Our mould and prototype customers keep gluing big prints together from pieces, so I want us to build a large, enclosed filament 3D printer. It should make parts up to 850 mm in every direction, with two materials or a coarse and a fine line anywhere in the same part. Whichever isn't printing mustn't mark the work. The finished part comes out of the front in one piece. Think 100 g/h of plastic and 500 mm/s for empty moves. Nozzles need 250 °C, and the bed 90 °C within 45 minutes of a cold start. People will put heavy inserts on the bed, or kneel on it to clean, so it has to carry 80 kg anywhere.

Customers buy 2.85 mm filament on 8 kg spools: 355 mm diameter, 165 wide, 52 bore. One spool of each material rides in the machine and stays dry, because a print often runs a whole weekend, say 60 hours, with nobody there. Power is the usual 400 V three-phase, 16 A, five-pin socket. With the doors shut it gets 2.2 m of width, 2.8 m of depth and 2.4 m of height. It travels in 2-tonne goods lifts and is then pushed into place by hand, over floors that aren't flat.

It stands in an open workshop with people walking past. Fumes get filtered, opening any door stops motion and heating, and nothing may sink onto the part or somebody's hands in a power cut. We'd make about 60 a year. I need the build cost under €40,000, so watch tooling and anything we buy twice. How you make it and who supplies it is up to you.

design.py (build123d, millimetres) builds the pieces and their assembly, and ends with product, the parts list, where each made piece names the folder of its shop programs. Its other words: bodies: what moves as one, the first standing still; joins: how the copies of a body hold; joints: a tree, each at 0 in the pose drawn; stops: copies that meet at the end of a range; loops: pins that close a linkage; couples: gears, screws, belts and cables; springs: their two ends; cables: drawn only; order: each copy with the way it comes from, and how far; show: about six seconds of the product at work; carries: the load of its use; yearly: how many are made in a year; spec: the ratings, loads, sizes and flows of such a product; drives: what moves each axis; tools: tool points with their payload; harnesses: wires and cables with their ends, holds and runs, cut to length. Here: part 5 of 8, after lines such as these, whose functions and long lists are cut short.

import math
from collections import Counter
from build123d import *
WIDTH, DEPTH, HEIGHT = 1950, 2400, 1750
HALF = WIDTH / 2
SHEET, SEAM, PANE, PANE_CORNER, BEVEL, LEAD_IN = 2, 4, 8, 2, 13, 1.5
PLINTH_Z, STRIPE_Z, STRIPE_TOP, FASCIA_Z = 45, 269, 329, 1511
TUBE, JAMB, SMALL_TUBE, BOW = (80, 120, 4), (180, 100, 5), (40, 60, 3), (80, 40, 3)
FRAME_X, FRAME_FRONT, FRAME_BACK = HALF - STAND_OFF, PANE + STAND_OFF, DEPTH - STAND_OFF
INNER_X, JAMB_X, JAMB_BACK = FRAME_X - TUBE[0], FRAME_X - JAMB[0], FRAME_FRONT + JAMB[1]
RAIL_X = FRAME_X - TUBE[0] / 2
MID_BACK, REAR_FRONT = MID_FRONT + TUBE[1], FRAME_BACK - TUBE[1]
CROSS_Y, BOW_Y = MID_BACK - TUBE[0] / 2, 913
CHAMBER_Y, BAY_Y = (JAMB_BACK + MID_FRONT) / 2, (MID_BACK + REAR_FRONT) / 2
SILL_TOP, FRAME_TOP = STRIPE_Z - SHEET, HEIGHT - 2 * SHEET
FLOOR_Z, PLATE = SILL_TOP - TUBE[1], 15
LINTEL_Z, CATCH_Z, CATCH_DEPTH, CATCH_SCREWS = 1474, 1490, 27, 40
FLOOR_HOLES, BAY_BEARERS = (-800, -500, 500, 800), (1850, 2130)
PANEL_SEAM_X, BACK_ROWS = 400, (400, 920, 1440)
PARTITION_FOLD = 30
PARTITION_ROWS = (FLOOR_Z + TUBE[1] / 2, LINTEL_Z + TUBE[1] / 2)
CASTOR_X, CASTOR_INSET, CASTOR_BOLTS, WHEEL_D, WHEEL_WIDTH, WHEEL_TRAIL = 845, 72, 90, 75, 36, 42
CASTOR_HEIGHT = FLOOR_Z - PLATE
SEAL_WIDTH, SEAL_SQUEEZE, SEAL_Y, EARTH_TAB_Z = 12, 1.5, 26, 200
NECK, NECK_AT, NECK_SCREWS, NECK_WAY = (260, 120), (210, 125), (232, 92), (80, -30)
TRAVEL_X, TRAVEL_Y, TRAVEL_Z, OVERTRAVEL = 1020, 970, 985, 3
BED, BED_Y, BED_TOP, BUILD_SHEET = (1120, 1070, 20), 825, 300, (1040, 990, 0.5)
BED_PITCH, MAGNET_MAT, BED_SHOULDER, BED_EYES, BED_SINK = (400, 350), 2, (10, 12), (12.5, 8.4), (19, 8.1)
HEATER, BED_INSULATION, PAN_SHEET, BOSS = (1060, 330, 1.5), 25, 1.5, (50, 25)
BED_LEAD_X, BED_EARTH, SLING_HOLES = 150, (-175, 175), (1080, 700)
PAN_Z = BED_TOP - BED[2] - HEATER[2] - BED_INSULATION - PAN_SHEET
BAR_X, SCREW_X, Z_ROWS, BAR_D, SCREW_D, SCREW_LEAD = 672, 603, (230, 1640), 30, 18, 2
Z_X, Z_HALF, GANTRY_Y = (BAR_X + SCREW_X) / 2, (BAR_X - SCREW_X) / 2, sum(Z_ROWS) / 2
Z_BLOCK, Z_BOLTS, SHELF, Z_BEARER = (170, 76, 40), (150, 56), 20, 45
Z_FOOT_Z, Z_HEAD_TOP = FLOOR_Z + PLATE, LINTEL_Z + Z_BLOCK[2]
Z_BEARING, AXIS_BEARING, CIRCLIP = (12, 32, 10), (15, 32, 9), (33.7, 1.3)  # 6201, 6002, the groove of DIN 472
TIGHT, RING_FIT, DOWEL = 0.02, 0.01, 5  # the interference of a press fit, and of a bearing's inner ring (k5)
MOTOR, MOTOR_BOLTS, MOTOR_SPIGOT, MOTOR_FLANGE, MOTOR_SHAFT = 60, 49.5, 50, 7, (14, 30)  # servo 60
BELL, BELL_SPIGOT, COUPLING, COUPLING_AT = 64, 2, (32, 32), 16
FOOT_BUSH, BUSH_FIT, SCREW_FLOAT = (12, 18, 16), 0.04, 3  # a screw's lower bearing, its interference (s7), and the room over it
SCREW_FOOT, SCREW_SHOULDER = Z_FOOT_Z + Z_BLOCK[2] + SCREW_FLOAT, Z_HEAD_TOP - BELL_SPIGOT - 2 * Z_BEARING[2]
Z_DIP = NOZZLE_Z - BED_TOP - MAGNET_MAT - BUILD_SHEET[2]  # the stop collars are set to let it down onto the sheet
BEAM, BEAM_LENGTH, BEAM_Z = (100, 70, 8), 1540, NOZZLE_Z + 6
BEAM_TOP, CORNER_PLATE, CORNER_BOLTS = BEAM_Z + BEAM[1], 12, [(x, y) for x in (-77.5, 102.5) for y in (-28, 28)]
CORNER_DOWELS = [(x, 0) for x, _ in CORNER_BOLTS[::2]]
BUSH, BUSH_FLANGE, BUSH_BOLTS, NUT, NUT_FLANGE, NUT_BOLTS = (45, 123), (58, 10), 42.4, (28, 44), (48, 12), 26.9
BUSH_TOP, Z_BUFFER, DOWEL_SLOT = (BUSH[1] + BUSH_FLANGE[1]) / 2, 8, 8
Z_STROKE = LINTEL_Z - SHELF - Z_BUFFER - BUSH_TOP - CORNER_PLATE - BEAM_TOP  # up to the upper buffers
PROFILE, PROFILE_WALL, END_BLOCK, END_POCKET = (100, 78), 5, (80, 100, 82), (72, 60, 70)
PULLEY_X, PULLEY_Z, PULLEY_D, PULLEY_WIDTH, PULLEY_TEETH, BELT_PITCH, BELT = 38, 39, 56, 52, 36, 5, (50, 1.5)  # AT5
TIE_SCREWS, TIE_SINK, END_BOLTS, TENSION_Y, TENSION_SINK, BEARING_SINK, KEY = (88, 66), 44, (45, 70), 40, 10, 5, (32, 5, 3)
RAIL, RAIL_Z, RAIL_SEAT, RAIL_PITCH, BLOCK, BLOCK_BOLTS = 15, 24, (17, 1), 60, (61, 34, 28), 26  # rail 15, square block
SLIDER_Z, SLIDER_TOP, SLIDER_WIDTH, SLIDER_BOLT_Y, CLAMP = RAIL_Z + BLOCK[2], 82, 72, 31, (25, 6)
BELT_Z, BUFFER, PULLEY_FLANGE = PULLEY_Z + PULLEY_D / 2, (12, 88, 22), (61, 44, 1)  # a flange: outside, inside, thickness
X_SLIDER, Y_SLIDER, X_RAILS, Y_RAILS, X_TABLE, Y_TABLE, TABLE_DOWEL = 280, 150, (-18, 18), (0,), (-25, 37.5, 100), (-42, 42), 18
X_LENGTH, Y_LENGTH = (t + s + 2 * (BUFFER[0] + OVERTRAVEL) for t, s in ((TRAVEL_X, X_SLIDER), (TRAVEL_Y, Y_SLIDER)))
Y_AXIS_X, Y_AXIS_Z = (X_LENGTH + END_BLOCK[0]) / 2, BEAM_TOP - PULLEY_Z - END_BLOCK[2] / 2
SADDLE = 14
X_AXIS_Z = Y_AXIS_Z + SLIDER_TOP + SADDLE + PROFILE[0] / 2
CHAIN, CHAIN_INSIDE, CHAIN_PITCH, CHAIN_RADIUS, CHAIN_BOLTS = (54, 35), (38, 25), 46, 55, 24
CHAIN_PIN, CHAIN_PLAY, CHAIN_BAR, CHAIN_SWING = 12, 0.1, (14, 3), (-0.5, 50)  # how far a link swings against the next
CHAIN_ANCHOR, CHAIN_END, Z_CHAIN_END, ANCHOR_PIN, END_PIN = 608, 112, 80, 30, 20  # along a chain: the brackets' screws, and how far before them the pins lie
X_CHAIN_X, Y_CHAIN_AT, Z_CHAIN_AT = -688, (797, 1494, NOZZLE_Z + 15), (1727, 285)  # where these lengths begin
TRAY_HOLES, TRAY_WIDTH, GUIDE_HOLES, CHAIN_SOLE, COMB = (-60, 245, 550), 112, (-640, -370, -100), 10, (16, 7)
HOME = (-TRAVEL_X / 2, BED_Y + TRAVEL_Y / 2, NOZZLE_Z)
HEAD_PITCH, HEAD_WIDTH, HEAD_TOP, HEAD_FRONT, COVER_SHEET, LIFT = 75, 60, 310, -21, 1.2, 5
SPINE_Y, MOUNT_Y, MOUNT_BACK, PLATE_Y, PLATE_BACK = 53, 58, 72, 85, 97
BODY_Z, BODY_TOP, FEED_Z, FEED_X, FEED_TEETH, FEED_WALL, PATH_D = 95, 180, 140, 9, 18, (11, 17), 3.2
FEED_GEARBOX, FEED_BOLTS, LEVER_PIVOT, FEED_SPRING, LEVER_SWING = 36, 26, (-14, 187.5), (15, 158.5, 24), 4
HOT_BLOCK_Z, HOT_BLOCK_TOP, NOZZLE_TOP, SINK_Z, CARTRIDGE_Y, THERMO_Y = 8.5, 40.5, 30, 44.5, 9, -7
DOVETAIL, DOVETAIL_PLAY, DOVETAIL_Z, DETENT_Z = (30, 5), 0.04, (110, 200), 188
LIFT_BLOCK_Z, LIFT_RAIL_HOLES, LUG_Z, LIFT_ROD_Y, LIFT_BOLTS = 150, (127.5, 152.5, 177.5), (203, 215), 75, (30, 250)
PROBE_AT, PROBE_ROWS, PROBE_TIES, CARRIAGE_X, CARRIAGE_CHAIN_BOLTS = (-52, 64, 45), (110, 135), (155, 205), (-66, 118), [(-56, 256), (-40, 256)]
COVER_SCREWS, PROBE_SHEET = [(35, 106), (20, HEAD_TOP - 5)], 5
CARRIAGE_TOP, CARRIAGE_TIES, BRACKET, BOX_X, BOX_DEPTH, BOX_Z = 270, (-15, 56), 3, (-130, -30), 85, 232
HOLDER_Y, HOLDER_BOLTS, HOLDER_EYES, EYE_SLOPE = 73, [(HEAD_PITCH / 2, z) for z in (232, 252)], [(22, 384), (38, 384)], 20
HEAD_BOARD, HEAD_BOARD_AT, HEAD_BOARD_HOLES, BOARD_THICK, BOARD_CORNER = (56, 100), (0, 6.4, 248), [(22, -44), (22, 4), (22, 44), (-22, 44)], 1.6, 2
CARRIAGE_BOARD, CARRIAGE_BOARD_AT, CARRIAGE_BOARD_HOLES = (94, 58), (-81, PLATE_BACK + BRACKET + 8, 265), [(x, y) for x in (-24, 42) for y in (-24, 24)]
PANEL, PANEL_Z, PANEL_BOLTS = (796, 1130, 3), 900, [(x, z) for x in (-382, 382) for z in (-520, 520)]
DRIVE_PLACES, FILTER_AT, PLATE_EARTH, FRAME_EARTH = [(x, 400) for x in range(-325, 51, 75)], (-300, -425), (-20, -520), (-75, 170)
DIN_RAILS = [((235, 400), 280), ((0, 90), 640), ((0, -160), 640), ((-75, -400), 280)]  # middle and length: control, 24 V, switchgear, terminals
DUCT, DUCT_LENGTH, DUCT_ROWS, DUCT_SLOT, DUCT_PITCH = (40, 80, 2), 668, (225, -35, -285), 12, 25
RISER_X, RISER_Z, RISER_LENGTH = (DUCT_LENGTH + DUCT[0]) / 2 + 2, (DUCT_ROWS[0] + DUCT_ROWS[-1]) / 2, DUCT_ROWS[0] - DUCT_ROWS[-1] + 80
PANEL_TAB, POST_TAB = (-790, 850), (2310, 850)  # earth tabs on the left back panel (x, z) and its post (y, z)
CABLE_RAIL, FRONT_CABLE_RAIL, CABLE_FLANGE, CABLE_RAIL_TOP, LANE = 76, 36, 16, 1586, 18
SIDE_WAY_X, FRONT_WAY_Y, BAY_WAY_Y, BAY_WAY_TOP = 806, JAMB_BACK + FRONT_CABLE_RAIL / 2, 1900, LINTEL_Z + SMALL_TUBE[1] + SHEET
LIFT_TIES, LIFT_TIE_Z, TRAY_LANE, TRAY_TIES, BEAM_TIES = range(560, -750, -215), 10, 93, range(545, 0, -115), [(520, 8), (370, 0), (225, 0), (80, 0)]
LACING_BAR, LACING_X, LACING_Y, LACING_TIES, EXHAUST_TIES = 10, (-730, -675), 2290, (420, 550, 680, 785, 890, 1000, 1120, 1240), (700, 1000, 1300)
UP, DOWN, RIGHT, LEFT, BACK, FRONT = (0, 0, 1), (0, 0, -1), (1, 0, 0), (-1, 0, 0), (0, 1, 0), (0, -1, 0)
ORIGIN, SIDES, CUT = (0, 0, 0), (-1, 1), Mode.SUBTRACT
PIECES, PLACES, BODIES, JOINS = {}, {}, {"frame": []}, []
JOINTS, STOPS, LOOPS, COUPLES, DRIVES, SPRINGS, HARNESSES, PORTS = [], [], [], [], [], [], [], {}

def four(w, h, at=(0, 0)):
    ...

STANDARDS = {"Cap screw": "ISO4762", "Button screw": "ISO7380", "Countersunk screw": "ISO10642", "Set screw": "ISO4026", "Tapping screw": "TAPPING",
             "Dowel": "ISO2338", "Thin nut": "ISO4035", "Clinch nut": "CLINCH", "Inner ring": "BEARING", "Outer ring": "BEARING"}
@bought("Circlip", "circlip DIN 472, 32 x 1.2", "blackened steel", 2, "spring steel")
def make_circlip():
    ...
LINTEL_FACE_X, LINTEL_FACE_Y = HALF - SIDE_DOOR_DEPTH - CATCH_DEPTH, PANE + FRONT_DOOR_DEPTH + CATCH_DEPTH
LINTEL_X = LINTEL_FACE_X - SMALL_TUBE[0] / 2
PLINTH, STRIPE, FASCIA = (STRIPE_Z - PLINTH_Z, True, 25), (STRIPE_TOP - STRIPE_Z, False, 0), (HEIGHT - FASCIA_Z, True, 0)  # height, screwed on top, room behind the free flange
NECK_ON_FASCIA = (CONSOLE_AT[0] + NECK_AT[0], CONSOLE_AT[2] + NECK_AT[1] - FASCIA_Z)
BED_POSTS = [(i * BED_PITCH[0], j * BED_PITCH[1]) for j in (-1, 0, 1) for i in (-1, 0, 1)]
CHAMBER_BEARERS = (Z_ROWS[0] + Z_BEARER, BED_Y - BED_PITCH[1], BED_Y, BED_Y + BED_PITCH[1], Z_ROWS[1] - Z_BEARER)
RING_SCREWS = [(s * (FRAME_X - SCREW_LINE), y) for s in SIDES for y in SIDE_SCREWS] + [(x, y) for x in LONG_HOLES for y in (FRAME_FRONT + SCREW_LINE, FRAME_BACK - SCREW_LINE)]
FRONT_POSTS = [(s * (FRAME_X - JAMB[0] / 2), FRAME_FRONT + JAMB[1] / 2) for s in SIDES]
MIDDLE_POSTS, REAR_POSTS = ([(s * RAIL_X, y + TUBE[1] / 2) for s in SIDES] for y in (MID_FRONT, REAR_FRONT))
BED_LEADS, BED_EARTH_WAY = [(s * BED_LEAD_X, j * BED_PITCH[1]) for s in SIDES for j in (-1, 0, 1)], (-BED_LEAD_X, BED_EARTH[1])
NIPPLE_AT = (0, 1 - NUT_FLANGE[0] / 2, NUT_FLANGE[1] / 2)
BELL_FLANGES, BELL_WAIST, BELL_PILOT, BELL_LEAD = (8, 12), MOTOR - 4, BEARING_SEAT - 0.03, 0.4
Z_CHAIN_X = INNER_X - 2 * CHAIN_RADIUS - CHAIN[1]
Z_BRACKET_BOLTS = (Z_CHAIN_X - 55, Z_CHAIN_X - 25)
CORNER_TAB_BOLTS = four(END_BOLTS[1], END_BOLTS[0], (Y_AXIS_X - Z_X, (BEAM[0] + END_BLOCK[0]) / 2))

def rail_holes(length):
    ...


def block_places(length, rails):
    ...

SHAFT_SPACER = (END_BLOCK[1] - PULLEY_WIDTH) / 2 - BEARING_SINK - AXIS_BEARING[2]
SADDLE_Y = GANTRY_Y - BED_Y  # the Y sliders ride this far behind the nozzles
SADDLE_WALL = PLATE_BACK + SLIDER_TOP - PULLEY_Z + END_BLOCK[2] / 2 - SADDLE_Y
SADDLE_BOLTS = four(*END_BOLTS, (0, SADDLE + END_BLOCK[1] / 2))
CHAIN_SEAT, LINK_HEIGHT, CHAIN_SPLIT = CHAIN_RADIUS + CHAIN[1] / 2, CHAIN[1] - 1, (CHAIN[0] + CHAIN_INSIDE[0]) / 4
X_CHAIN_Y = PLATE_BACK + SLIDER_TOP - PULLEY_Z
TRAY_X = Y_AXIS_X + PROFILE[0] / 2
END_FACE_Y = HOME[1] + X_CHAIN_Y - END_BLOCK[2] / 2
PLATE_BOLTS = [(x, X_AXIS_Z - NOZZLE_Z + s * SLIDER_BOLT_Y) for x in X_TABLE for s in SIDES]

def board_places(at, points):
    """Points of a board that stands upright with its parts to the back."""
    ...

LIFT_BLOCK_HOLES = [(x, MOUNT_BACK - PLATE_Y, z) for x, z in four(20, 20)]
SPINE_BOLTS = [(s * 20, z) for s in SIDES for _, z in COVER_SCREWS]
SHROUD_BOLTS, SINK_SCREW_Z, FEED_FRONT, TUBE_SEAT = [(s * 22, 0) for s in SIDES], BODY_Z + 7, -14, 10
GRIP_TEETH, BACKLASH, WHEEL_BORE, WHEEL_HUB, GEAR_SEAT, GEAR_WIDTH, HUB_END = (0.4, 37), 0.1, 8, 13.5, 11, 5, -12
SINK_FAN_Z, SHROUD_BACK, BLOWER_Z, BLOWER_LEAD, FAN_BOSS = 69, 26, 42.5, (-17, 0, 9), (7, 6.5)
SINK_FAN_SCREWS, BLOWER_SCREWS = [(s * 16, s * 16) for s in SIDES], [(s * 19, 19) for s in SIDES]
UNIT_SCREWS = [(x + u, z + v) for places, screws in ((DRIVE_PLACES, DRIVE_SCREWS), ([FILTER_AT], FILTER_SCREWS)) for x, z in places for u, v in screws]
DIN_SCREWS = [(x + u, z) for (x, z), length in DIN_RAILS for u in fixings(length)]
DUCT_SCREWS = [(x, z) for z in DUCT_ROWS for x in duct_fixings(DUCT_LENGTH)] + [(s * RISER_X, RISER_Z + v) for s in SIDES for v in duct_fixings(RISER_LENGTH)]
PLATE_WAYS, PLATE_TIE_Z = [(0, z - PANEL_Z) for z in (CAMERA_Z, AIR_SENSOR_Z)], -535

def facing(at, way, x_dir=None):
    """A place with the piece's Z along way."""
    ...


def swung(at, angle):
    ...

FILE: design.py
class Unit:
    """A sub-assembly in coordinates of its own."""

    def __init__(self, name, at=Location(), body="frame"):
        self.name, self.at, self.body, self.steps = name, at, body, []

    def point(self, at):
        return [round(v, 3) for v in (self.at * Pos(*at)).position]

    def way(self, way):
        return [round(a - b, 3) for a, b in zip(self.point(way), self.point(ORIGIN))]

    def way_in(self, way, travel, then):
        return {"path": [self.way(move) for move in ([travel * v for v in way], *then)]} if then else {"from": self.way(way), "travel": travel}

    def within(self, at, body=None):
        """Goes on with the same steps in other coordinates."""
        part = Unit(self.name, self.at * at, body or self.body)
        part.steps = self.steps
        return part

    def put(self, piece, places, way, travel=40, body=None, along_with=False, in_place=None, then=(), singly=False, **joins):
        """Fits copies of a piece from one side, with further moves outward in then; joins are given as weld=[copies], press=[copies] and so on."""
        names = []
        for place in places if isinstance(places, list) else [places]:
            PLACES.setdefault(piece, []).append(self.at * (place if isinstance(place, Location) else Pos(*place)))
            names.append(f"{piece}-{len(PLACES[piece])}")
        BODIES.setdefault(body or self.body, []).extend(names)
        JOINS.extend([name, other, how] for how, others in joins.items() for other in others for name in names)
        if along_with:
            self.steps[-1]["put"] += names
        else:
            way_in = {"in_place": in_place} if in_place else self.way_in(way, travel, then)
            self.steps += [{"put": batch, **way_in} for batch in ([[name] for name in names] if singly else [[*names]])]
        return names

    def standard(self, kind, size, points, way, travel=20, locked=False, **more):
        """A locked screw goes in with medium-strength thread lock."""
        piece = f"{kind} {size}{', thread lock' if locked else ''}"
        PIECES[piece] = {"bought": f"{STANDARDS[kind]} {size}"}
        return self.put(piece, [facing(at, way) for at in points], way, travel, **more)

    def screws(self, kind, d, length, points, way, travel=None, **more):
        return self.standard(f"{kind} screw", f"{'' if kind == 'Tapping' else 'M'}{d}x{length}", points, way, travel or length + 2, **more)

    def bearing(self, number, at, way, shaft, housing, inner_body, outer_body, travel=40):
        inner = self.standard("Inner ring", number, [at], way, travel, body=inner_body, press=shaft)
        self.standard("Outer ring", number, [at], way, body=outer_body, along_with=True, press=housing)
        return inner

    def take(self, unit, way, travel=100, then=()):
        self.steps += [{"group": unit.name, "steps": unit.steps}, {"put": [f"@{unit.name}"], **self.way_in(way, travel, then)}]

    def joint(self, name, kind, on, moves, at, axis, **more):
        JOINTS.append({"name": name, "type": kind, "on": on, "moves": moves, "at": self.point(at), "axis": self.way(axis), **more})


def join(how, firsts, seconds):
    JOINS.extend([a, b, how] for a in firsts for b in seconds)


def stop(joint, at, first, second):
    STOPS.append({"joint": joint, "at": at, "between": [first[0], second[0]]})


def fit_frame(u):
    levels, sills, crowns, fronts, middles, rears = (FLOOR_Z + TUBE[1] / 2, FRAME_TOP - TUBE[1] / 2), [], [], [], [], []
    for k, (s, hand) in enumerate(zip(SIDES, ("left", "right"))):
        front = u.put(f"Front post {hand}", (*FRONT_POSTS[k], FLOOR_Z), UP, along_with=k > 0)
        middle = u.put("Middle post", swung((*MIDDLE_POSTS[k], FLOOR_Z), 90 - 90 * s), UP, along_with=True)
        rear = u.put(f"Rear post {hand}", (*REAR_POSTS[k], FLOOR_Z), UP, along_with=True)
        fronts, middles, rears = fronts + front, middles + middle, rears + rear
    for k, s in enumerate(SIDES):
        out, spans = (s, 0, 0), (("Side", CHAMBER_Y, [fronts[k], middles[k]]), ("Bay", BAY_Y, [middles[k], rears[k]]))
        for kind, y, posts in spans:
            sill, crown = u.put(f"{kind} rail", [swung((s * RAIL_X, y, z), 90 * s) for z in levels], out, 100, weld=posts)
            u.put(f"{kind} lintel", swung((s * LINTEL_X, y, LINTEL_Z + SMALL_TUBE[1] / 2), 90 * s), out, 100, weld=posts)
            sills.append(sill)
            crowns.append(crown)
        for piece, places, posts in (("Front post cap", FRONT_POSTS, fronts), ("Post cap", MIDDLE_POSTS, middles), ("Post cap", REAR_POSTS, rears)):
            u.put(piece, (*places[k], FRAME_TOP - PLATE), UP, weld=[posts[k]])
    u.put("Front rail", [(0, FRAME_FRONT + TUBE[0] / 2, z) for z in levels], FRONT, 100, weld=fronts)
    lintel = u.put("Front lintel", (0, LINTEL_FACE_Y + TUBE[0] / 2, PARTITION_ROWS[1]), FRONT, 120, weld=fronts)
    cross = u.put("Cross rail", [swung((0, CROSS_Y, z), 180) for z in PARTITION_ROWS], BACK, 100, weld=middles)
    u.put("Front cable rail", (0, FRONT_WAY_Y, CABLE_RAIL_TOP), BACK, weld=lintel)
    for s, post in zip(SIDES, fronts):
        u.put("Side cable rail", swung((s * SIDE_WAY_X, 0, CABLE_RAIL_TOP), 90), UP, weld=[post, cross[1]])
    u.put("Roof rail", (0, CROSS_Y, levels[1]), UP, 140, weld=middles)
    u.put("Roof bow", (0, BOW_Y, FRAME_TOP - BOW[1] / 2), UP, 60, weld=crowns[::2])
    back = u.put("Rear rail", [swung((0, FRAME_BACK - TUBE[0] / 2, z), 180) for z in levels], BACK, 100, weld=rears)
    u.put("Back upright", [(s * PANEL_SEAM_X, FRAME_BACK - SMALL_TUBE[0] / 2, SILL_TOP) for s in SIDES], BACK, 60, weld=back)
    u.put("Lacing bar", [(x, LACING_Y, SILL_TOP) for x in LACING_X], FRONT, weld=back)
    MOUNTS["panel earth"] = u.put("Earth tab", swung((-INNER_X, *POST_TAB), -90), RIGHT, weld=rears[:1])
    bearers = u.put("Bearer", [(0, y, FLOOR_Z - TUBE[0] / 2) for y in CHAMBER_BEARERS], DOWN, weld=sills[::2])
    u.put("Bearer", [(0, y, FLOOR_Z - TUBE[0] / 2) for y in BAY_BEARERS], DOWN, weld=sills[1::2])
    for y, angle, bearer, rail in zip(Z_ROWS, (0, 180), bearers[::4], (lintel[0], cross[1])):
        u.put("Z pad", [swung((s * Z_X, y, FLOOR_Z), angle) for s in SIDES], UP, 300, weld=[bearer])
        u.put("Z shelf", [swung((s * Z_X, y, LINTEL_Z - SHELF), angle) for s in SIDES], DOWN, weld=[rail])
    for k in range(3):
        u.put("Bed boss", [(x, BED_Y + y, FLOOR_Z) for x, y in BED_POSTS[3 * k:3 * k + 3]], UP, weld=[bearers[k + 1]])
    corners = [(s * CASTOR_X, y) for y in (FRAME_FRONT + CASTOR_INSET, FRAME_BACK - CASTOR_INSET) for s in SIDES]
    for at, post in zip(corners, fronts + rears):
        u.put("Castor plate", (*at, CASTOR_HEIGHT), DOWN, weld=[post])
    for k, (x, y) in enumerate(corners, 1):
        axle = (x, y - WHEEL_TRAIL, WHEEL_D / 2)
        u.put("Castor", (x, y, 0), DOWN)
        u.put("Castor wheel", facing(axle, RIGHT), DOWN, body=f"wheel {k}", along_with=True)
        for a, b in four(CASTOR_BOLTS, CASTOR_BOLTS):
            u.screws("Cap", 10, 20, [(x + a, y + b, CASTOR_HEIGHT - 8)], DOWN, then=[(a / 2, 0, 0), (0, 0, -CASTOR_HEIGHT)])
        u.joint(f"wheel {k}", "hinge", "frame", f"wheel {k}", axle, RIGHT)
    for s in SIDES:
        u.put("Chamber floor", Pos(0, 0, FLOOR_Z + SHEET / 2) * Rot(0, 90 - 90 * s, 0), UP, 150, then=[(-s * 300, 0, 0)])
    u.screws("Button", 6, 10, [(x, y, FLOOR_Z + SHEET) for x in FLOOR_HOLES for y in CHAMBER_BEARERS[::2]], UP)
    u.put("Bay floor", (0, MID_BACK, FLOOR_Z), UP, 150)
    u.screws("Button", 6, 10, [(x, y, FLOOR_Z + SHEET) for x in FLOOR_HOLES[:2] for y in BAY_BEARERS], UP)


def fit_bands(machine, kind, z, front_y=0, seal=None):
    """The four bands of one level; seal is the height and the way of the flange that carries the doors' seal."""
    machine.put(f"Back {kind}", swung((0, DEPTH, z), 180), BACK, 100)
    for side, at, seal_at in (("Right", swung((HALF, 0, z), 90), (CHAMBER_Y, SEAL_Y)), ("Left", swung((-HALF, 0, z), -90), (-CHAMBER_Y, SEAL_Y)), ("Front", Pos(0, front_y, z), (0, PANE - front_y + SEAL_Y))):
        u = Unit(f"{side.lower()} {kind}", at) if seal else machine.within(at)
        band = u.put(f"{side} {kind}", ORIGIN, FRONT, 100)
        if (side, kind) == ("Front", "fascia"):
            u.standard("Clinch nut", "M6", [(x, SHEET, v) for x, v in four(*NECK_SCREWS, NECK_ON_FASCIA)], BACK, 5, press=band)
        if seal:
            u.put("Front sill seal" if side == "Front" else "Sill seal", facing((*seal_at, seal[0]), seal[1]), seal[1], glue=band)
            machine.within(at).take(u, FRONT)
    return band


def fit_plinth(u):
    fit_bands(u, "plinth", PLINTH_Z)
    fit_bands(u, "stripe", STRIPE_Z, seal=(STRIPE[0], UP))
    u.put("Threshold", (0, FRAME_FRONT, STRIPE_Z + SHEET), UP, 80)
    u.screws("Button", 6, 12, [(x, y, STRIPE_Z + SHEET * (2 if y < JAMB_BACK else 1)) for x, y in RING_SCREWS], UP, 100, singly=True)


def fit_bed(machine):
    u = machine.within(Pos(0, BED_Y))
    u.standard("Thin nut", "M16", [(*at, FLOOR_Z + BOSS[1]) for at in BED_POSTS], UP)
    u.put("Bed post", [(*at, PAN_Z) for at in BED_POSTS], UP)
    pan = u.put("Bed pan", (0, 0, PAN_Z), UP)
    u.put("Grommet", facing((*BED_EARTH_WAY, PAN_Z + PAN_SHEET), DOWN), UP, snap=pan)
    u.put("Bed insulation", (0, 0, PAN_Z + PAN_SHEET), UP, 60)
    top = Unit("bed plate", Pos(0, BED_Y, BED_TOP))
    plate = top.put("Bed plate", ORIGIN, UP)
    mat = top.put("Magnet mat", ORIGIN, UP, glue=plate)
    top.put("Bed heater", [(0, j * BED_PITCH[1], -BED[2]) for j in (-1, 0, 1)], DOWN, glue=plate)
    top.screws("Button", 5, 10, [(*BED_EARTH, -BED[2])], DOWN)
    u.take(top, UP)
    u.screws("Cap", 8, 25, [(0, 0, BED_TOP - BED_SINK[1])], UP)
    u.put("Bed screw", [(*at, BED_TOP - BED[2] + BED_SHOULDER[1]) for at in BED_POSTS if any(at)], UP)
    u.put("Build sheet", (0, 0, BED_TOP + MAGNET_MAT), UP, magnet=mat)


PULLEY_LEAD = PULLEY_TEETH * BELT_PITCH


def fit_motor(u, motor, coupling_piece, shaft, rotor):
    """Bell, coupling and motor on a face at z = 0."""
    geared = motor == "Gear motor"
    u.put("Gearbox bell" if geared else "Motor bell", ORIGIN, UP)
    if geared:
        u.screws("Cap", 5, 16, [(*at, BELL_FLANGES[0]) for at in four(MOTOR_BOLTS, MOTOR_BOLTS)], UP, singly=True)
    hub = u.put(coupling_piece, (0, 0, COUPLING_AT), UP, 55, rotor, clamp=shaft)
    case = u.put(motor, (0, 0, BELL), UP, 35)
    output = u.put(f"{motor} shaft", (0, 0, BELL), UP, body=rotor, along_with=True, clamp=hub)
    u.screws("Cap", 5, 16 if geared else 80, [(*at, BELL + MOTOR_FLANGE) for at in four(MOTOR_BOLTS, MOTOR_BOLTS)], UP, singly=geared)
    return case + output


def belt_axis(name, at, letter, beam, shaft_piece, body, moves, rotor, position, motor):
    """One belt axis, built and tensioned aside; the drive end lies at +X."""
    length, rails, span = (X_LENGTH, X_RAILS, X_SLIDER) if letter == "X" else (Y_LENGTH, Y_RAILS, Y_SLIDER)
    u, axis, idler, w = Unit(name, at, body), f"{letter.lower()} axis", f"{name} idler", PULLEY_WIDTH / 2
    u.put(beam, ORIGIN, UP)
    u.put(f"{letter} rail", [(0, y, RAIL_Z) for y in rails], UP, 60)
    u.screws("Cap", 4, 16, [(x, y, RAIL_Z + RAIL - 5.3) for x in rail_holes(length) for y in rails], UP)
    car, blocks = u.within(Pos(position, 0), moves), block_places(span, rails)
    for x, y in sorted(blocks, key=lambda b: b[0] * position):
        car.put("Rail block", (x, y, RAIL_Z), RIGHT if position > 0 else LEFT, span + 30)
    slide = car.put(f"{letter} slider", (0, 0, SLIDER_Z), UP)
    car.standard("Dowel", "5x20", [(TABLE_DOWEL, s * SLIDER_BOLT_Y, SLIDER_TOP - 13) for s in SIDES], UP, press=slide)
    car.screws("Cap", 4, 12, [(x, y, SLIDER_Z + 7) for b in blocks for x, y in four(BLOCK_BOLTS, BLOCK_BOLTS, b)], UP)

    drive = Unit(f"{name} drive end", at * Pos(length / 2, 0, PULLEY_Z), body)
    housing = drive.put("Drive end block", ORIGIN, UP)
    hub = drive.within(facing((PULLEY_X, 0, 0), BACK), rotor)
    wheel = hub.put("Drive pulley", ORIGIN, LEFT, 80)
    keyed = Unit(f"{name} shaft", hub.at, rotor)
    shaft = keyed.put(shaft_piece, ORIGIN, UP)
    keyed.put("Key", ORIGIN, RIGHT)
    hub.take(keyed, UP, 140)
    for s in SIDES:
        hub.put("Shaft spacer", facing((0, 0, s * w), (0, 0, s)), (0, 0, s), 60)
        hub.bearing(6002, (0, 0, s * (w + SHAFT_SPACER)), (0, 0, s), shaft, housing, rotor, body, 50)
        hub.put("Circlip", facing((0, 0, s * (END_BLOCK[1] / 2 - BEARING_SINK)), (0, 0, s)), (0, 0, s), 50, body=body, snap=housing)
    buffers = drive.put("Axis buffer", (0, 0, 14), LEFT, glue=housing)

    tail = Unit(f"{name} idler end", at * swung((-length / 2, 0, PULLEY_Z), 180), body)
    housing = tail.put("Idler end block", ORIGIN, UP)
    roll = Unit(f"{name} idler pulley", tail.at * facing((PULLEY_X, 0, 0), BACK), idler)
    other = roll.put("Idler pulley", ORIGIN, UP)
    for s in SIDES:
        roll.bearing(6002, (0, 0, s * (w - AXIS_BEARING[2])), (0, 0, s), [], other, body, idler)
        roll.put("Idler spacer", facing((0, 0, s * w), (0, 0, s)), (0, 0, s), body=body)
    tail.take(roll, LEFT, 80)
    tail.put("Idler axle", facing((PULLEY_X, 0, 0), BACK), BACK, 110)
    tail.screws("Cap", 6, 40, [(END_BLOCK[0] - TENSION_SINK, s * TENSION_Y, 0) for s in SIDES], RIGHT, locked=True)
    buffers += tail.put("Axis buffer", (0, 0, 14), LEFT, glue=housing)

    for s, end in zip(SIDES, (tail, drive)):
        u.take(end, (s, 0, 0), 40)
        u.screws("Cap", 5, 50, [(s * (length / 2 + END_BLOCK[0] - TIE_SINK), y, z) for y, z in four(*TIE_SCREWS, (0, PULLEY_Z))], (s, 0, 0), 100)
    band = u.put(f"{letter} belt", (0, 0, PULLEY_Z), UP, in_place="threaded")
    car.put("Belt clamp", [swung((s * (span / 2 - 8), 0, BELT_Z + BELT[1]), 90 - 90 * s) for s in SIDES], UP)
    car.screws("Cap", 5, 16, [(x, y, BELT_Z + BELT[1] + CLAMP[1]) for x, y in four(span - 16, 2 * SLIDER_BOLT_Y)], UP)
    if motor:
        ends = [s * (abs(position) + OVERTRAVEL) - position for s in SIDES]
        by = fit_motor(u.within(facing((length / 2 + PULLEY_X, END_BLOCK[1] / 2, PULLEY_Z), BACK)), "Gear motor", "Shaft coupling", shaft, rotor)
        u.joint(axis, "slide", body, moves, (position, 0, RAIL_Z + RAIL / 2), RIGHT, range=ends)
        for limit, buffer in zip(ends, buffers[::-1]):
            stop(axis, limit, slide, [buffer])
        u.joint(rotor, "hinge", body, rotor, (length / 2 + PULLEY_X, 0, PULLEY_Z), BACK)
        COUPLES.append({"follows": rotor, "drive": axis, "ratio": 360 / PULLEY_LEAD, "between": wheel + slide, "belt": band[0]})
        DRIVES.append({"joint": axis, "by": by, "rated": 410, "peak": 850, "speed": 600, "brake": False})  # 12 N m on a pitch radius of 28.6
    u.joint(idler, "hinge", body, idler, (-length / 2 - PULLEY_X, 0, PULLEY_Z), BACK)
    COUPLES.append({"follows": idler, "drive": rotor, "between": other + wheel, "belt": band[0]})
    return u, shaft


Z_CORNERS, MOUNTS = [(s, y) for y in Z_ROWS for s in SIDES], {}


def fit_gantry(machine):
    """The lifting frame is put together on blocks inside the machine; bars and screws then go through it from above."""
    for k, (s, y) in enumerate(Z_CORNERS, 1):
        c = machine.within(swung((s * Z_X, y, 0), 90 - 90 * s))
        foot = Unit(f"z foot {k} with bush", c.at * Pos(0, 0, Z_FOOT_Z))
        housing = foot.put("Z foot", ORIGIN, UP)
        foot.put("Foot bush", (-Z_HALF, 0, Z_BLOCK[2] - FOOT_BUSH[2]), UP, press=housing)
        c.take(foot, UP, 200)
        c.screws("Cap", 8, 50, [(*at, Z_FOOT_Z + Z_BLOCK[2]) for at in four(*Z_BOLTS)], UP, 200)
    u = machine.within(Location(), "gantry")
    drive_y, drive_z, hub_x = GANTRY_Y + Y_LENGTH / 2 + PULLEY_X, Y_AXIS_Z + PULLEY_Z, Y_AXIS_X - END_BLOCK[1] / 2 - COUPLING_AT
    left, right = (swung((s * Y_AXIS_X, GANTRY_Y, Y_AXIS_Z), 90) for s in SIDES)
    axis, shaft = belt_axis("left y", left, "Y", "Left Y beam", "Through shaft", "gantry", "beam", "y pulleys", TRAVEL_Y / 2, True)
    u.take(axis, UP)
    hub = u.put("Shaft coupling", facing((-hub_x, drive_y, drive_z), RIGHT), RIGHT, body="y pulleys", clamp=shaft)
    cross = u.put("Cross shaft", facing((0, drive_y, drive_z), RIGHT), RIGHT, body="y pulleys", clamp=hub)
    hub = u.put("Shaft coupling", facing((hub_x, drive_y, drive_z), LEFT), RIGHT, body="y pulleys", clamp=cross)
    axis, shaft = belt_axis("right y", right, "Y", "Right Y beam", "Drive shaft", "gantry", "beam", "y pulleys", TRAVEL_Y / 2, False)
    u.take(axis, RIGHT, 40, [(0, 0, 100)])
    join("clamp", hub, shaft)
    for piece, y, way_in in (("Front lift beam", Z_ROWS[0], (UP, 100)), ("Rear lift beam", Z_ROWS[1], (BACK, 250))):
        beam = Unit(piece.lower(), Pos(0, y, BEAM_Z + BEAM[1] / 2), "gantry")
        tube = beam.put(piece, ORIGIN, UP)
        for s in SIDES:
            beam.put("Beam plug", facing((s * BEAM_LENGTH / 2, 0, 0), (s, 0, 0)), (s, 0, 0), press=tube)
        u.take(beam, *way_in)
    MOUNTS["lift beam"] = u.put("Tie mount", [facing((x, y + BEAM[0] / 2, BEAM_Z + BEAM[1] / 2 + LIFT_TIE_Z), BACK) for x in LIFT_TIES], BACK, 200, snap=tube)
    top, nuts = BEAM_TOP + CORNER_PLATE, []
    for s, y in Z_CORNERS:
        inward = 1 if y < GANTRY_Y else -1
        plate = u.put("Corner plate", facing((s * Z_X, y, top - CORNER_PLATE / 2), (0, 0, s * inward), (s, 0, 0)), UP, 200, then=[(0, 400 * inward, 0)])
        u.standard("Dowel", "5x20", [(s * (Z_X + a), y + b, BEAM_TOP - BEAM[2]) for a, b in CORNER_DOWELS], UP, 200, press=plate)
        u.screws("Cap", 8, 25, [(s * (Z_X + a), y + b, top) for a, b in CORNER_BOLTS], UP, 200)
        u.screws("Cap", 6, 20, [(s * (Z_X + a), y + inward * b, top) for a, b in CORNER_TAB_BOLTS], UP)
        u.put("Linear bushing", (s * BAR_X, y, top), UP, 200)
        u.screws("Cap", 6, 14, [(*at, top + BUSH_FLANGE[1] - 6) for at in four(BUSH_BOLTS, BUSH_BOLTS, (s * BAR_X, y))], UP, 80, locked=True)
        nut = u.within(Pos(s * SCREW_X, y, top))
        nuts += nut.put("Z nut", ORIGIN, UP, 200)
        nut.put("Grease nipple", facing(NIPPLE_AT, FRONT), FRONT, 10, then=[(0, 0, 200)])
        u.screws("Cap", 5, 20, [(*at, top + NUT_FLANGE[1]) for at in four(NUT_BOLTS, NUT_BOLTS, (s * SCREW_X, y))], UP)

    machine.joint("z axis", "slide", "frame", "gantry", (-BAR_X, Z_ROWS[0], top), UP, range=[-Z_DIP, Z_STROKE])
    for k, (s, y) in enumerate(Z_CORNERS):
        c, rotor = machine.within(swung((s * Z_X, y, 0), 90 - 90 * s)), f"z screw {k + 1}"
        c.put("Z head", (0, 0, LINTEL_Z), UP)
        c.screws("Cap", 8, 55, [(*at, Z_HEAD_TOP) for at in four(*Z_BOLTS)], UP)
        inward = [(0, s * (GANTRY_Y - y) / 3, 0)]
        collar = c.put("Stop collar", facing((Z_HALF, 0, BEAM_Z - Z_DIP - Z_BUFFER), DOWN), LEFT, 65, then=inward)
        for z, seat in ((BEAM_Z - Z_DIP, collar), (LINTEL_Z - SHELF, [f"Z shelf-{k + 1}"])):
            c.put("Z buffer", (Z_HALF, 0, z - Z_BUFFER), LEFT, 65, then=inward, glue=seat)
        c.put("Guide bar", (Z_HALF, 0, Z_FOOT_Z), UP, FRAME_TOP, clamp=collar)
        c.screws("Set", 8, 16, [(Z_HALF + BAR_D / 2 + 16, 0, z + Z_BLOCK[2] / 2) for z in (Z_FOOT_Z, LINTEL_Z)], RIGHT, 100, locked=True)
        spindle = Unit(f"{rotor} with bearings", c.at * Pos(-Z_HALF, 0), rotor)  # pressed and locked on the bench, then wound down through its nut
        screw = spindle.put("Z screw", (0, 0, SCREW_FOOT), UP)
        for n in (0, 1):
            spindle.bearing(6201, (0, 0, SCREW_SHOULDER + n * Z_BEARING[2]), UP, screw, [], rotor, "frame", 60)
        spindle.put("Bearing nut", (0, 0, Z_HEAD_TOP - BELL_SPIGOT), UP)
        c.take(spindle, UP, FRAME_TOP)
        by = fit_motor(c.within(Pos(-Z_HALF, 0, Z_HEAD_TOP)), "Z motor", "Screw coupling", screw, rotor)
        c.joint(rotor, "hinge", "frame", rotor, (-Z_HALF, 0, SCREW_SHOULDER), UP)
        COUPLES.append({"follows": rotor, "drive": "z axis", "ratio": -360 / SCREW_LEAD, "between": [screw[0], nuts[k]], "unit": True})
    stop("z axis", -Z_DIP, ["Front lift beam-1"], ["Z buffer-1"])
    stop("z axis", Z_STROKE, ["Linear bushing-1"], ["Z buffer-2"])
    # Four motors of 1.27 N m on a lead of 2, 17% efficient at worst. At a lead angle of 2.1 degrees, greased threads hold three times the gantry's pull without a brake.
    DRIVES.append({"joint": "z axis", "by": by, "rated": 2700, "peak": 8000, "speed": 25, "brake": False})


def fit_beam(machine):
    u, y, z = machine.within(Location(), "beam"), HOME[1] + SADDLE_Y, Y_AXIS_Z + SLIDER_TOP
    u.put("Saddle", [(s * Y_AXIS_X, y, z) for s in SIDES], UP)
    u.screws("Cap", 5, 16, [(s * Y_AXIS_X + i * SLIDER_BOLT_Y, y + v, z + SADDLE - 6) for s in SIDES for i in SIDES for v in Y_TABLE], UP)
    base = HOME[1] + PLATE_BACK + SLIDER_TOP
    axis, _ = belt_axis("x", facing((0, base, X_AXIS_Z), FRONT), "X", "X beam", "Drive shaft", "beam", "carriage", "x pulley", HOME[0], True)
    u.take(axis, UP, 120)
    u.screws("Cap", 6, 25, [(s * Y_AXIS_X + a, y + SADDLE_WALL + 15, z + b) for s in SIDES for a, b in SADDLE_BOLTS], BACK)
    MOUNTS["X beam"] = u.put("Short tie mount", [(x, HOME[1] + X_CHAIN_Y + v, X_AXIS_Z + PROFILE[0] / 2) for x, v in BEAM_TIES], UP, 200, snap=["X beam-1"])
    u.put("X chain guide", (0, base, X_AXIS_Z + TIE_SCREWS[0] / 2), BACK)
    u.screws("Button", 5, 10, [(x, base + SHEET, X_AXIS_Z + TIE_SCREWS[0] / 2) for x in GUIDE_HOLES], BACK, 30, then=[(0, 0, 300)], locked=True)
    for piece in ("Y chain bracket", "Cable bracket"):
        u.put(piece, (Y_AXIS_X, END_FACE_Y, X_AXIS_Z), FRONT)
    u.screws("Button", 6, 12, [(x, END_FACE_Y - BRACKET, z) for x, z in four(*END_BOLTS, (Y_AXIS_X, X_AXIS_Z))], FRONT, locked=True)


def root(function, low, high):
    """Where a rising function passes through zero."""
    while high - low > 1e-6:
        middle = (low + high) / 2
        low, high = (middle, high) if function(middle) < 0 else (low, middle)
    return low


class Chain:
    """An energy chain. Both runs go from the bend along +X, the fixed one below; way is +1 if its axis moves the upper one along +X."""

    def __init__(self, letter, at, body, moves, reach, links, way):
        self.axis, self.at, self.body, self.moves, self.reach, self.way = f"{letter} axis", at, body, moves, reach, way
        self.links = [f"{letter} chain link {k + 1}" for k in range(links)]

    def pins(self, travel=0):
        """(x, z) of each pin from the fixed end on, with the axis at that place."""
        r, first = CHAIN_RADIUS, CHAIN_ANCHOR - ANCHOR_PIN

        def laid(bend):
            def on_track(length):
                arc = length - first + bend
                turn = min(max(arc / r, 0), math.pi)
                return bend + abs(arc - turn * r) - r * math.sin(turn), -r * math.cos(turn)

            lengths = [0]
            for _ in self.links:
                last = lengths[-1]
                lengths.append(root(lambda length: math.dist(on_track(last), on_track(length)) - CHAIN_PITCH, last, last + 2 * CHAIN_PITCH))
            return [on_track(length) for length in lengths]

        return laid(root(lambda bend: laid(bend)[-1][0] - (self.reach - END_PIN + self.way * travel), 0, first))

    def headings(self, travel=0):
        """How far each link has turned up from the fixed run, 0 to 180."""
        pins = self.pins(travel)
        return [math.degrees(math.atan2(abs(b[1] - a[1]), a[0] - b[0])) for a, b in zip(pins, pins[1:])]

    def swings(self, travel=0):
        """How far each link has swung against the one before it."""
        headings = self.headings(travel)
        return [b - a for a, b in zip([0, *headings], headings)]

    def pose(self, travel):
        return {link: round(swing - drawn, 3) + 0.0 for link, swing, drawn in zip(self.links, self.swings(travel), self.swings())}


X_CHAIN = Chain("x", Pos(X_CHAIN_X, HOME[1] + X_CHAIN_Y, X_AXIS_Z + PROFILE[0] / 2 + CHAIN_SEAT), "beam", "carriage", CHAIN_END, 17, 1)
Y_CHAIN = Chain("y", swung((*Y_CHAIN_AT[:2], Y_CHAIN_AT[2] + CHAIN_SEAT), -90), "gantry", "beam", CHAIN_END, 15, -1)
Z_CHAIN = Chain("z", facing((INNER_X - CHAIN_SEAT, *Z_CHAIN_AT), LEFT, UP), "frame", "gantry", Z_CHAIN_END, 15, 1)
CHAINS = (X_CHAIN, Y_CHAIN, Z_CHAIN)


def fit_chain(machine, chain, over=0, then=()):
    """The side plates of each link spring open over the pins of the next; over turns the moving bracket's sole to the outside of the loop."""
    c, before = machine.within(chain.at, chain.body), chain.body
    for piece, at, body in (("Chain anchor", Pos(CHAIN_ANCHOR, 0, -CHAIN_RADIUS), chain.body), ("Chain end", Pos(chain.reach, 0, CHAIN_RADIUS) * Rot(over, 0, 0), chain.moves)):
        bracket = c.within(at, body)
        bracket.put(piece, ORIGIN, UP, 50, then=then)
        bracket.screws("Button", 6, 10, [(0, s * CHAIN_BOLTS / 2, 4 - CHAIN[1] / 2) for s in SIDES], UP, 45, locked=True)
    for link, (x, z), heading, swing in zip(chain.links, chain.pins(), chain.headings(), chain.swings()):
        c.put("Chain link", Pos(x, 0, z) * Rot(0, 180 + heading, 0), UP, body=link, in_place="opened")
        c.joint(link, "hinge", before, link, (x, 0, z), BACK, range=[round(limit - swing, 2) + 0.0 for limit in CHAIN_SWING], limp=True)
        before = link
    LOOPS.append({"between": [before, chain.moves], "at": c.point((chain.reach - END_PIN, 0, CHAIN_RADIUS)), "axis": c.way(BACK)})


def fit_chains(machine):
    g, sheet = machine.within(Location(), "gantry"), Unit("chain tray", body="gantry")
    tray = sheet.put("Y chain tray", (TRAY_X, GANTRY_Y, Y_CHAIN_AT[2] - SHEET), UP)
    sheet.standard("Clinch nut", "M6", [(Y_CHAIN_AT[0] + s * CHAIN_BOLTS / 2, Y_CHAIN_AT[1] - CHAIN_ANCHOR, Y_CHAIN_AT[2] - SHEET) for s in SIDES], DOWN, press=tray)
    g.take(sheet, UP, 25, [(300, 0, 0)])
    g.screws("Button", 5, 10, [(TRAY_X + SHEET, GANTRY_Y + y, Y_AXIS_Z + PULLEY_Z) for y in TRAY_HOLES], RIGHT, locked=True)
    y, z = Z_ROWS[1] + BEAM[0] / 2, BEAM_Z + BEAM[1] / 2
    g.put("Z chain bracket", (Z_CHAIN_X, y, z), UP)
    g.screws("Button", 6, 12, [(x, y + BRACKET, z) for x in Z_BRACKET_BOLTS], BACK, locked=True)
    fit_chain(machine, X_CHAIN)
    fit_chain(machine, Y_CHAIN)
    fit_chain(machine, Z_CHAIN, 180, [(250, 0, 0)])

def print_head(side, at, nozzle_piece):
    body, lever, feed, idle = (f"{side} {part}" for part in ("head", "lever", "feed", "idle wheel"))
    u, back, (px, pz) = Unit(body, at, body), FEED_WALL[1], LEVER_PIVOT
    frame = u.put("Feed body", ORIGIN, UP)
    by = u.put("Feed motor", (FEED_X, back, FEED_Z), BACK) + u.put("Feed motor shaft", (FEED_X, back, FEED_Z), BACK, body=feed, along_with=True)
    u.screws("Cap", 3, 35, [(x, back + FEED_GEARBOX - 7, z) for x, z in four(FEED_BOLTS, FEED_BOLTS, (FEED_X, FEED_Z))], BACK)
    gears, wheels = [], []
    for s, piece, part in ((1, "Driven feed wheel", feed), (-1, "Idle feed wheel", idle)):
        wheels.append(Unit(part, at * facing((s * FEED_X, 0, FEED_Z), BACK), part))
        hub = wheels[-1].put(piece, ORIGIN, UP)
        gears += wheels[-1].put("Feed gear", swung((0, 0, 5), (s < 0) * 180 / FEED_TEETH), UP, press=hub)
    wheels[1].put("Wheel bush", (0, 0, -GEAR_WIDTH), UP, press=hub)
    u.take(wheels[0], FRONT, 40)
    u.screws("Set", 3, 4, [(FEED_X + 7.5, -8, FEED_Z)], RIGHT, body=feed, locked=True)
    seat, top = ((FEED_SPRING[0], 0, FEED_SPRING[1] + z) for z in (0, FEED_SPRING[2]))
    spring = u.put("Feed spring", seat, UP)
    arm = Unit(lever, at, lever)
    bar = arm.put("Feed lever", ORIGIN, UP)
    arm.standard("Dowel", "5x24", [(-FEED_X, FEED_FRONT + 0.1, FEED_Z)], BACK, press=bar)
    arm.take(wheels[1], BACK, 30)
    u.take(arm, LEFT, 60)
    u.put("Lever screw", facing((px, FEED_FRONT, pz), FRONT), FRONT)
    u.joint(feed, "hinge", body, feed, (FEED_X, 0, FEED_Z), FRONT)
    u.joint(lever, "hinge", body, lever, (px, 0, pz), BACK, range=[0, LEVER_SWING])
    u.joint(idle, "hinge", lever, idle, (-FEED_X, 0, FEED_Z), FRONT)
    stop(lever, 0, bar, frame)
    stop(lever, LEVER_SWING, bar, frame)
    COUPLES.append({"follows": idle, "drive": feed, "ratio": -1, "between": gears[::-1]})
    SPRINGS.append({"copy": spring[0], "from": [body, u.point(seat)], "to": [lever, u.point(top)]})
    DRIVES.append({"joint": feed, "by": by, "rated": 1.5, "peak": 3, "speed": 360, "brake": False})

    hot = Unit(f"{side} hot end", at, body)
    hot.put("Heater block", ORIGIN, UP)
    hot.put("Heater cartridge", (0, CARTRIDGE_Y, HOT_BLOCK_TOP - 27.5), UP)
    hot.put("Hot end sensor", (0, THERMO_Y, HOT_BLOCK_TOP - 12.5), UP)
    hot.screws("Set", 3, 4, [(7, CARTRIDGE_Y, NOZZLE_TOP), (5.5, THERMO_Y, NOZZLE_TOP)], RIGHT)
    hot.put("Heat break", ORIGIN, UP)
    hot.put(nozzle_piece, ORIGIN, DOWN)
    hot.put("Heat sink", ORIGIN, UP)
    u.take(hot, DOWN, 30)
    u.screws("Set", 4, 8, [(0, FEED_FRONT, SINK_SCREW_Z)], FRONT, locked=True)
    u.put("Hot end shroud", ORIGIN, DOWN, 100)
    u.screws("Cap", 3, 10, [(x, y, BODY_Z - 3) for x, y in SHROUD_BOLTS], DOWN)
    u.put("Heat sink fan", (0, SHROUD_BACK, SINK_FAN_Z), BACK)
    u.screws("Tapping", 2.9, 16, [(x, SHROUD_BACK + 10, SINK_FAN_Z + z) for x, z in SINK_FAN_SCREWS], BACK)
    u.put("Part blower", (0, HEAD_FRONT + 0.3, BLOWER_Z), FRONT)
    u.screws("Tapping", 2.9, 16, [(x, HEAD_FRONT + 0.3 - 10, BLOWER_Z + z) for x, z in BLOWER_SCREWS], FRONT)
    u.put("Head spine", (0, MOUNT_Y, 0), BACK)
    u.put("Head cap", (0, 0, HEAD_TOP), UP)
    u.screws("Countersunk", 4, 12, [(x, MOUNT_Y, z) for x, z in SPINE_BOLTS], BACK)
    posts = board_places(HEAD_BOARD_AT, HEAD_BOARD_HOLES)
    u.put("Long standoff", [facing((x, SPINE_Y, z), FRONT, UP) for x, _, z in posts], FRONT, 80)
    u.put("Head board", facing(HEAD_BOARD_AT, BACK, LEFT), FRONT)
    u.screws("Button", 3, 6, posts, FRONT, 40, locked=True)
    u.put("Guide tube", (0, 0, BODY_TOP - TUBE_SEAT), UP, 150)
    u.put("Tube fitting", (0, 0, HEAD_TOP), UP)
    u.put("Head cover", ORIGIN, FRONT, 100)
    for s in SIDES:
        u.screws("Button", 3, 6, [(s * (HEAD_WIDTH / 2 + COVER_SHEET), y, z) for y, z in COVER_SCREWS], (s, 0, 0), locked=True)
    return u


def fit_carriage(machine):
    u = machine.within(Pos(*HOME), "carriage")
    plate = u.put("Carriage plate", (0, PLATE_Y, 0), FRONT)
    u.screws("Cap", 5, 20, [(x, PLATE_Y, z) for x, z in PLATE_BOLTS], FRONT)
    u.put("X chain bracket", (0, PLATE_BACK, 0), BACK)
    u.screws("Cap", 5, 16, [(x, PLATE_Y, z) for x, z in CARRIAGE_CHAIN_BOLTS], FRONT)
    posts = board_places(CARRIAGE_BOARD_AT, CARRIAGE_BOARD_HOLES)
    u.put("Short standoff", [facing((x, PLATE_BACK + BRACKET, z), BACK) for x, _, z in posts], BACK, 90)
    u.put("Carriage board", facing(CARRIAGE_BOARD_AT, BACK, LEFT), BACK, 90)
    u.screws("Button", 3, 6, [(x, y + BOARD_THICK, z) for x, y, z in posts], BACK, 90, locked=True)
    u.put("Tube holder", (0, HOLDER_Y, 0), FRONT)
    u.screws("Cap", 5, 20, [(x, HOLDER_Y, z) for x, z in HOLDER_BOLTS], FRONT)
    probe = Unit("probe", u.at * Pos(*PROBE_AT), "carriage")
    probe.put("Probe bracket", ORIGIN, UP)
    probe.put("Bed probe", (0, 0, 3 - PROBE_AT[2]), DOWN)
    probe.put("Sensor nut", (0, 0, PROBE_SHEET), UP)
    probe.put("Sensor nut", (0, 0, -4), DOWN, 50)
    u.take(probe, FRONT)
    u.screws("Button", 5, 12, [(PROBE_AT[0], PLATE_Y - PROBE_SHEET, z) for z in PROBE_ROWS], FRONT, locked=True)
    for k, (side, nozzle_piece) in enumerate((("left", "Coarse nozzle"), ("right", "Fine nozzle"))):
        fixed, lift = u.within(Pos(k * HEAD_PITCH, 0)), f"{side} lift"
        raised = k * LIFT  # the idle head stands raised
        moving = fixed.within(Pos(0, 0, raised), f"{side} head")
        pin = fixed.standard("Dowel", "5x20", [(0, PLATE_BACK, LUG_Z[0] - DOWEL / 2)], FRONT, press=plate)
        fixed.put("Lift rail", (0, PLATE_Y, LIFT_RAIL_HOLES[1]), FRONT)
        fixed.screws("Cap", 3, 10, [(0, PLATE_Y - 3.5, z) for z in LIFT_RAIL_HOLES], FRONT)
        moving.put("Lift block", (0, PLATE_Y, LIFT_BLOCK_Z), DOWN, 60, then=[(0, -150, 0), (0, 0, 300)])
        mount = moving.put("Head mount", (0, MOUNT_Y, 0), FRONT)
        moving.screws("Cap", 3, 8, [(x, MOUNT_Y + 9, z + LIFT_BLOCK_Z) for x, _, z in LIFT_BLOCK_HOLES], FRONT, locked=True)
        moving.standard("Dowel", "5x12", [(0, MOUNT_BACK - 1, DOVETAIL_Z[0] - DOWEL / 2)], FRONT, press=mount)
        ball = moving.put("Ball plunger", facing((0, MOUNT_Y + DOVETAIL[1] + 0.1, DETENT_Z), FRONT), FRONT)
        case = fixed.put("Lift actuator", (0, LIFT_ROD_Y, LUG_Z[1]), UP)
        rod = moving.put("Lift rod", (0, LIFT_ROD_Y, LUG_Z[1]), UP, along_with=True)
        fixed.screws("Cap", 3, 10, [(s * LIFT_BOLTS[0] / 2, PLATE_Y - 3, LIFT_BOLTS[1]) for s in SIDES], FRONT)
        fixed.joint(lift, "slide", "carriage", moving.body, (0, PLATE_Y - 5, LIFT_BLOCK_Z), UP, range=[-raised, LIFT - raised])
        stop(lift, -raised, mount, pin)
        stop(lift, LIFT - raised, mount, case)
        DRIVES.append({"joint": lift, "by": case + rod, "rated": 45, "peak": 60, "speed": 10, "brake": False})
        moving.take(print_head(side, moving.at, nozzle_piece), UP, 200)
        join("snap", [f"Head spine-{k + 1}"], ball)  # a ball detent, from which a hand lifts the head out


PANEL_AT = Pos(0, MID_BACK + PARTITION_FOLD + PANEL[2], PANEL_Z)
RAIL_UNITS = [{"CNC control": [150], "IO station": [250], "Safety relay": [335]},
              {"Power supply": [-250], "Fuse module": [-125], "Heater station": [150]},
              {"Contactor": [-275, -200], "Control breaker": [-125], "Circuit breaker": [-75, 0], "Solid-state relay": [100, 150, 200]},
              {"Terminal row": [-125]}]


def electrical_panel():
    panel = Unit("electrical panel", PANEL_AT)
    plate = panel.put("Mounting plate", (0, -PANEL[2], 0), BACK)
    panel.put("Grommet", [facing((x, 0, z), FRONT) for x, z in PLATE_WAYS], BACK, snap=plate)
    panel.put("Servo drive", [(x, 0, z) for x, z in DRIVE_PLACES], BACK)
    panel.put("Mains filter", (FILTER_AT[0], 0, FILTER_AT[1]), BACK)
    rails = [panel.put("DIN rail" if length > 600 else "Short DIN rail", (x, 0, z), BACK) for (x, z), length in DIN_RAILS]
    panel.put("Wiring duct", [(0, 0, z) for z in DUCT_ROWS], BACK)
    panel.put("Upright duct", [Pos(s * RISER_X, 0, RISER_Z) * Rot(0, -90 * s, 0) for s in SIDES], BACK)
    panel.screws("Button", 5, 8, [(x, y, z) for y, places in ((3, UNIT_SCREWS), (1, DIN_SCREWS), (DUCT[2], DUCT_SCREWS), (0, [PLATE_EARTH])) for x, z in places], BACK)
    for rail, ((_, z), _), units in zip(rails, DIN_RAILS, RAIL_UNITS):
        for piece, places in units.items():
            panel.put(piece, [(x, 0, z) for x in places], BACK, 150, singly=True, snap=rail)
    return panel
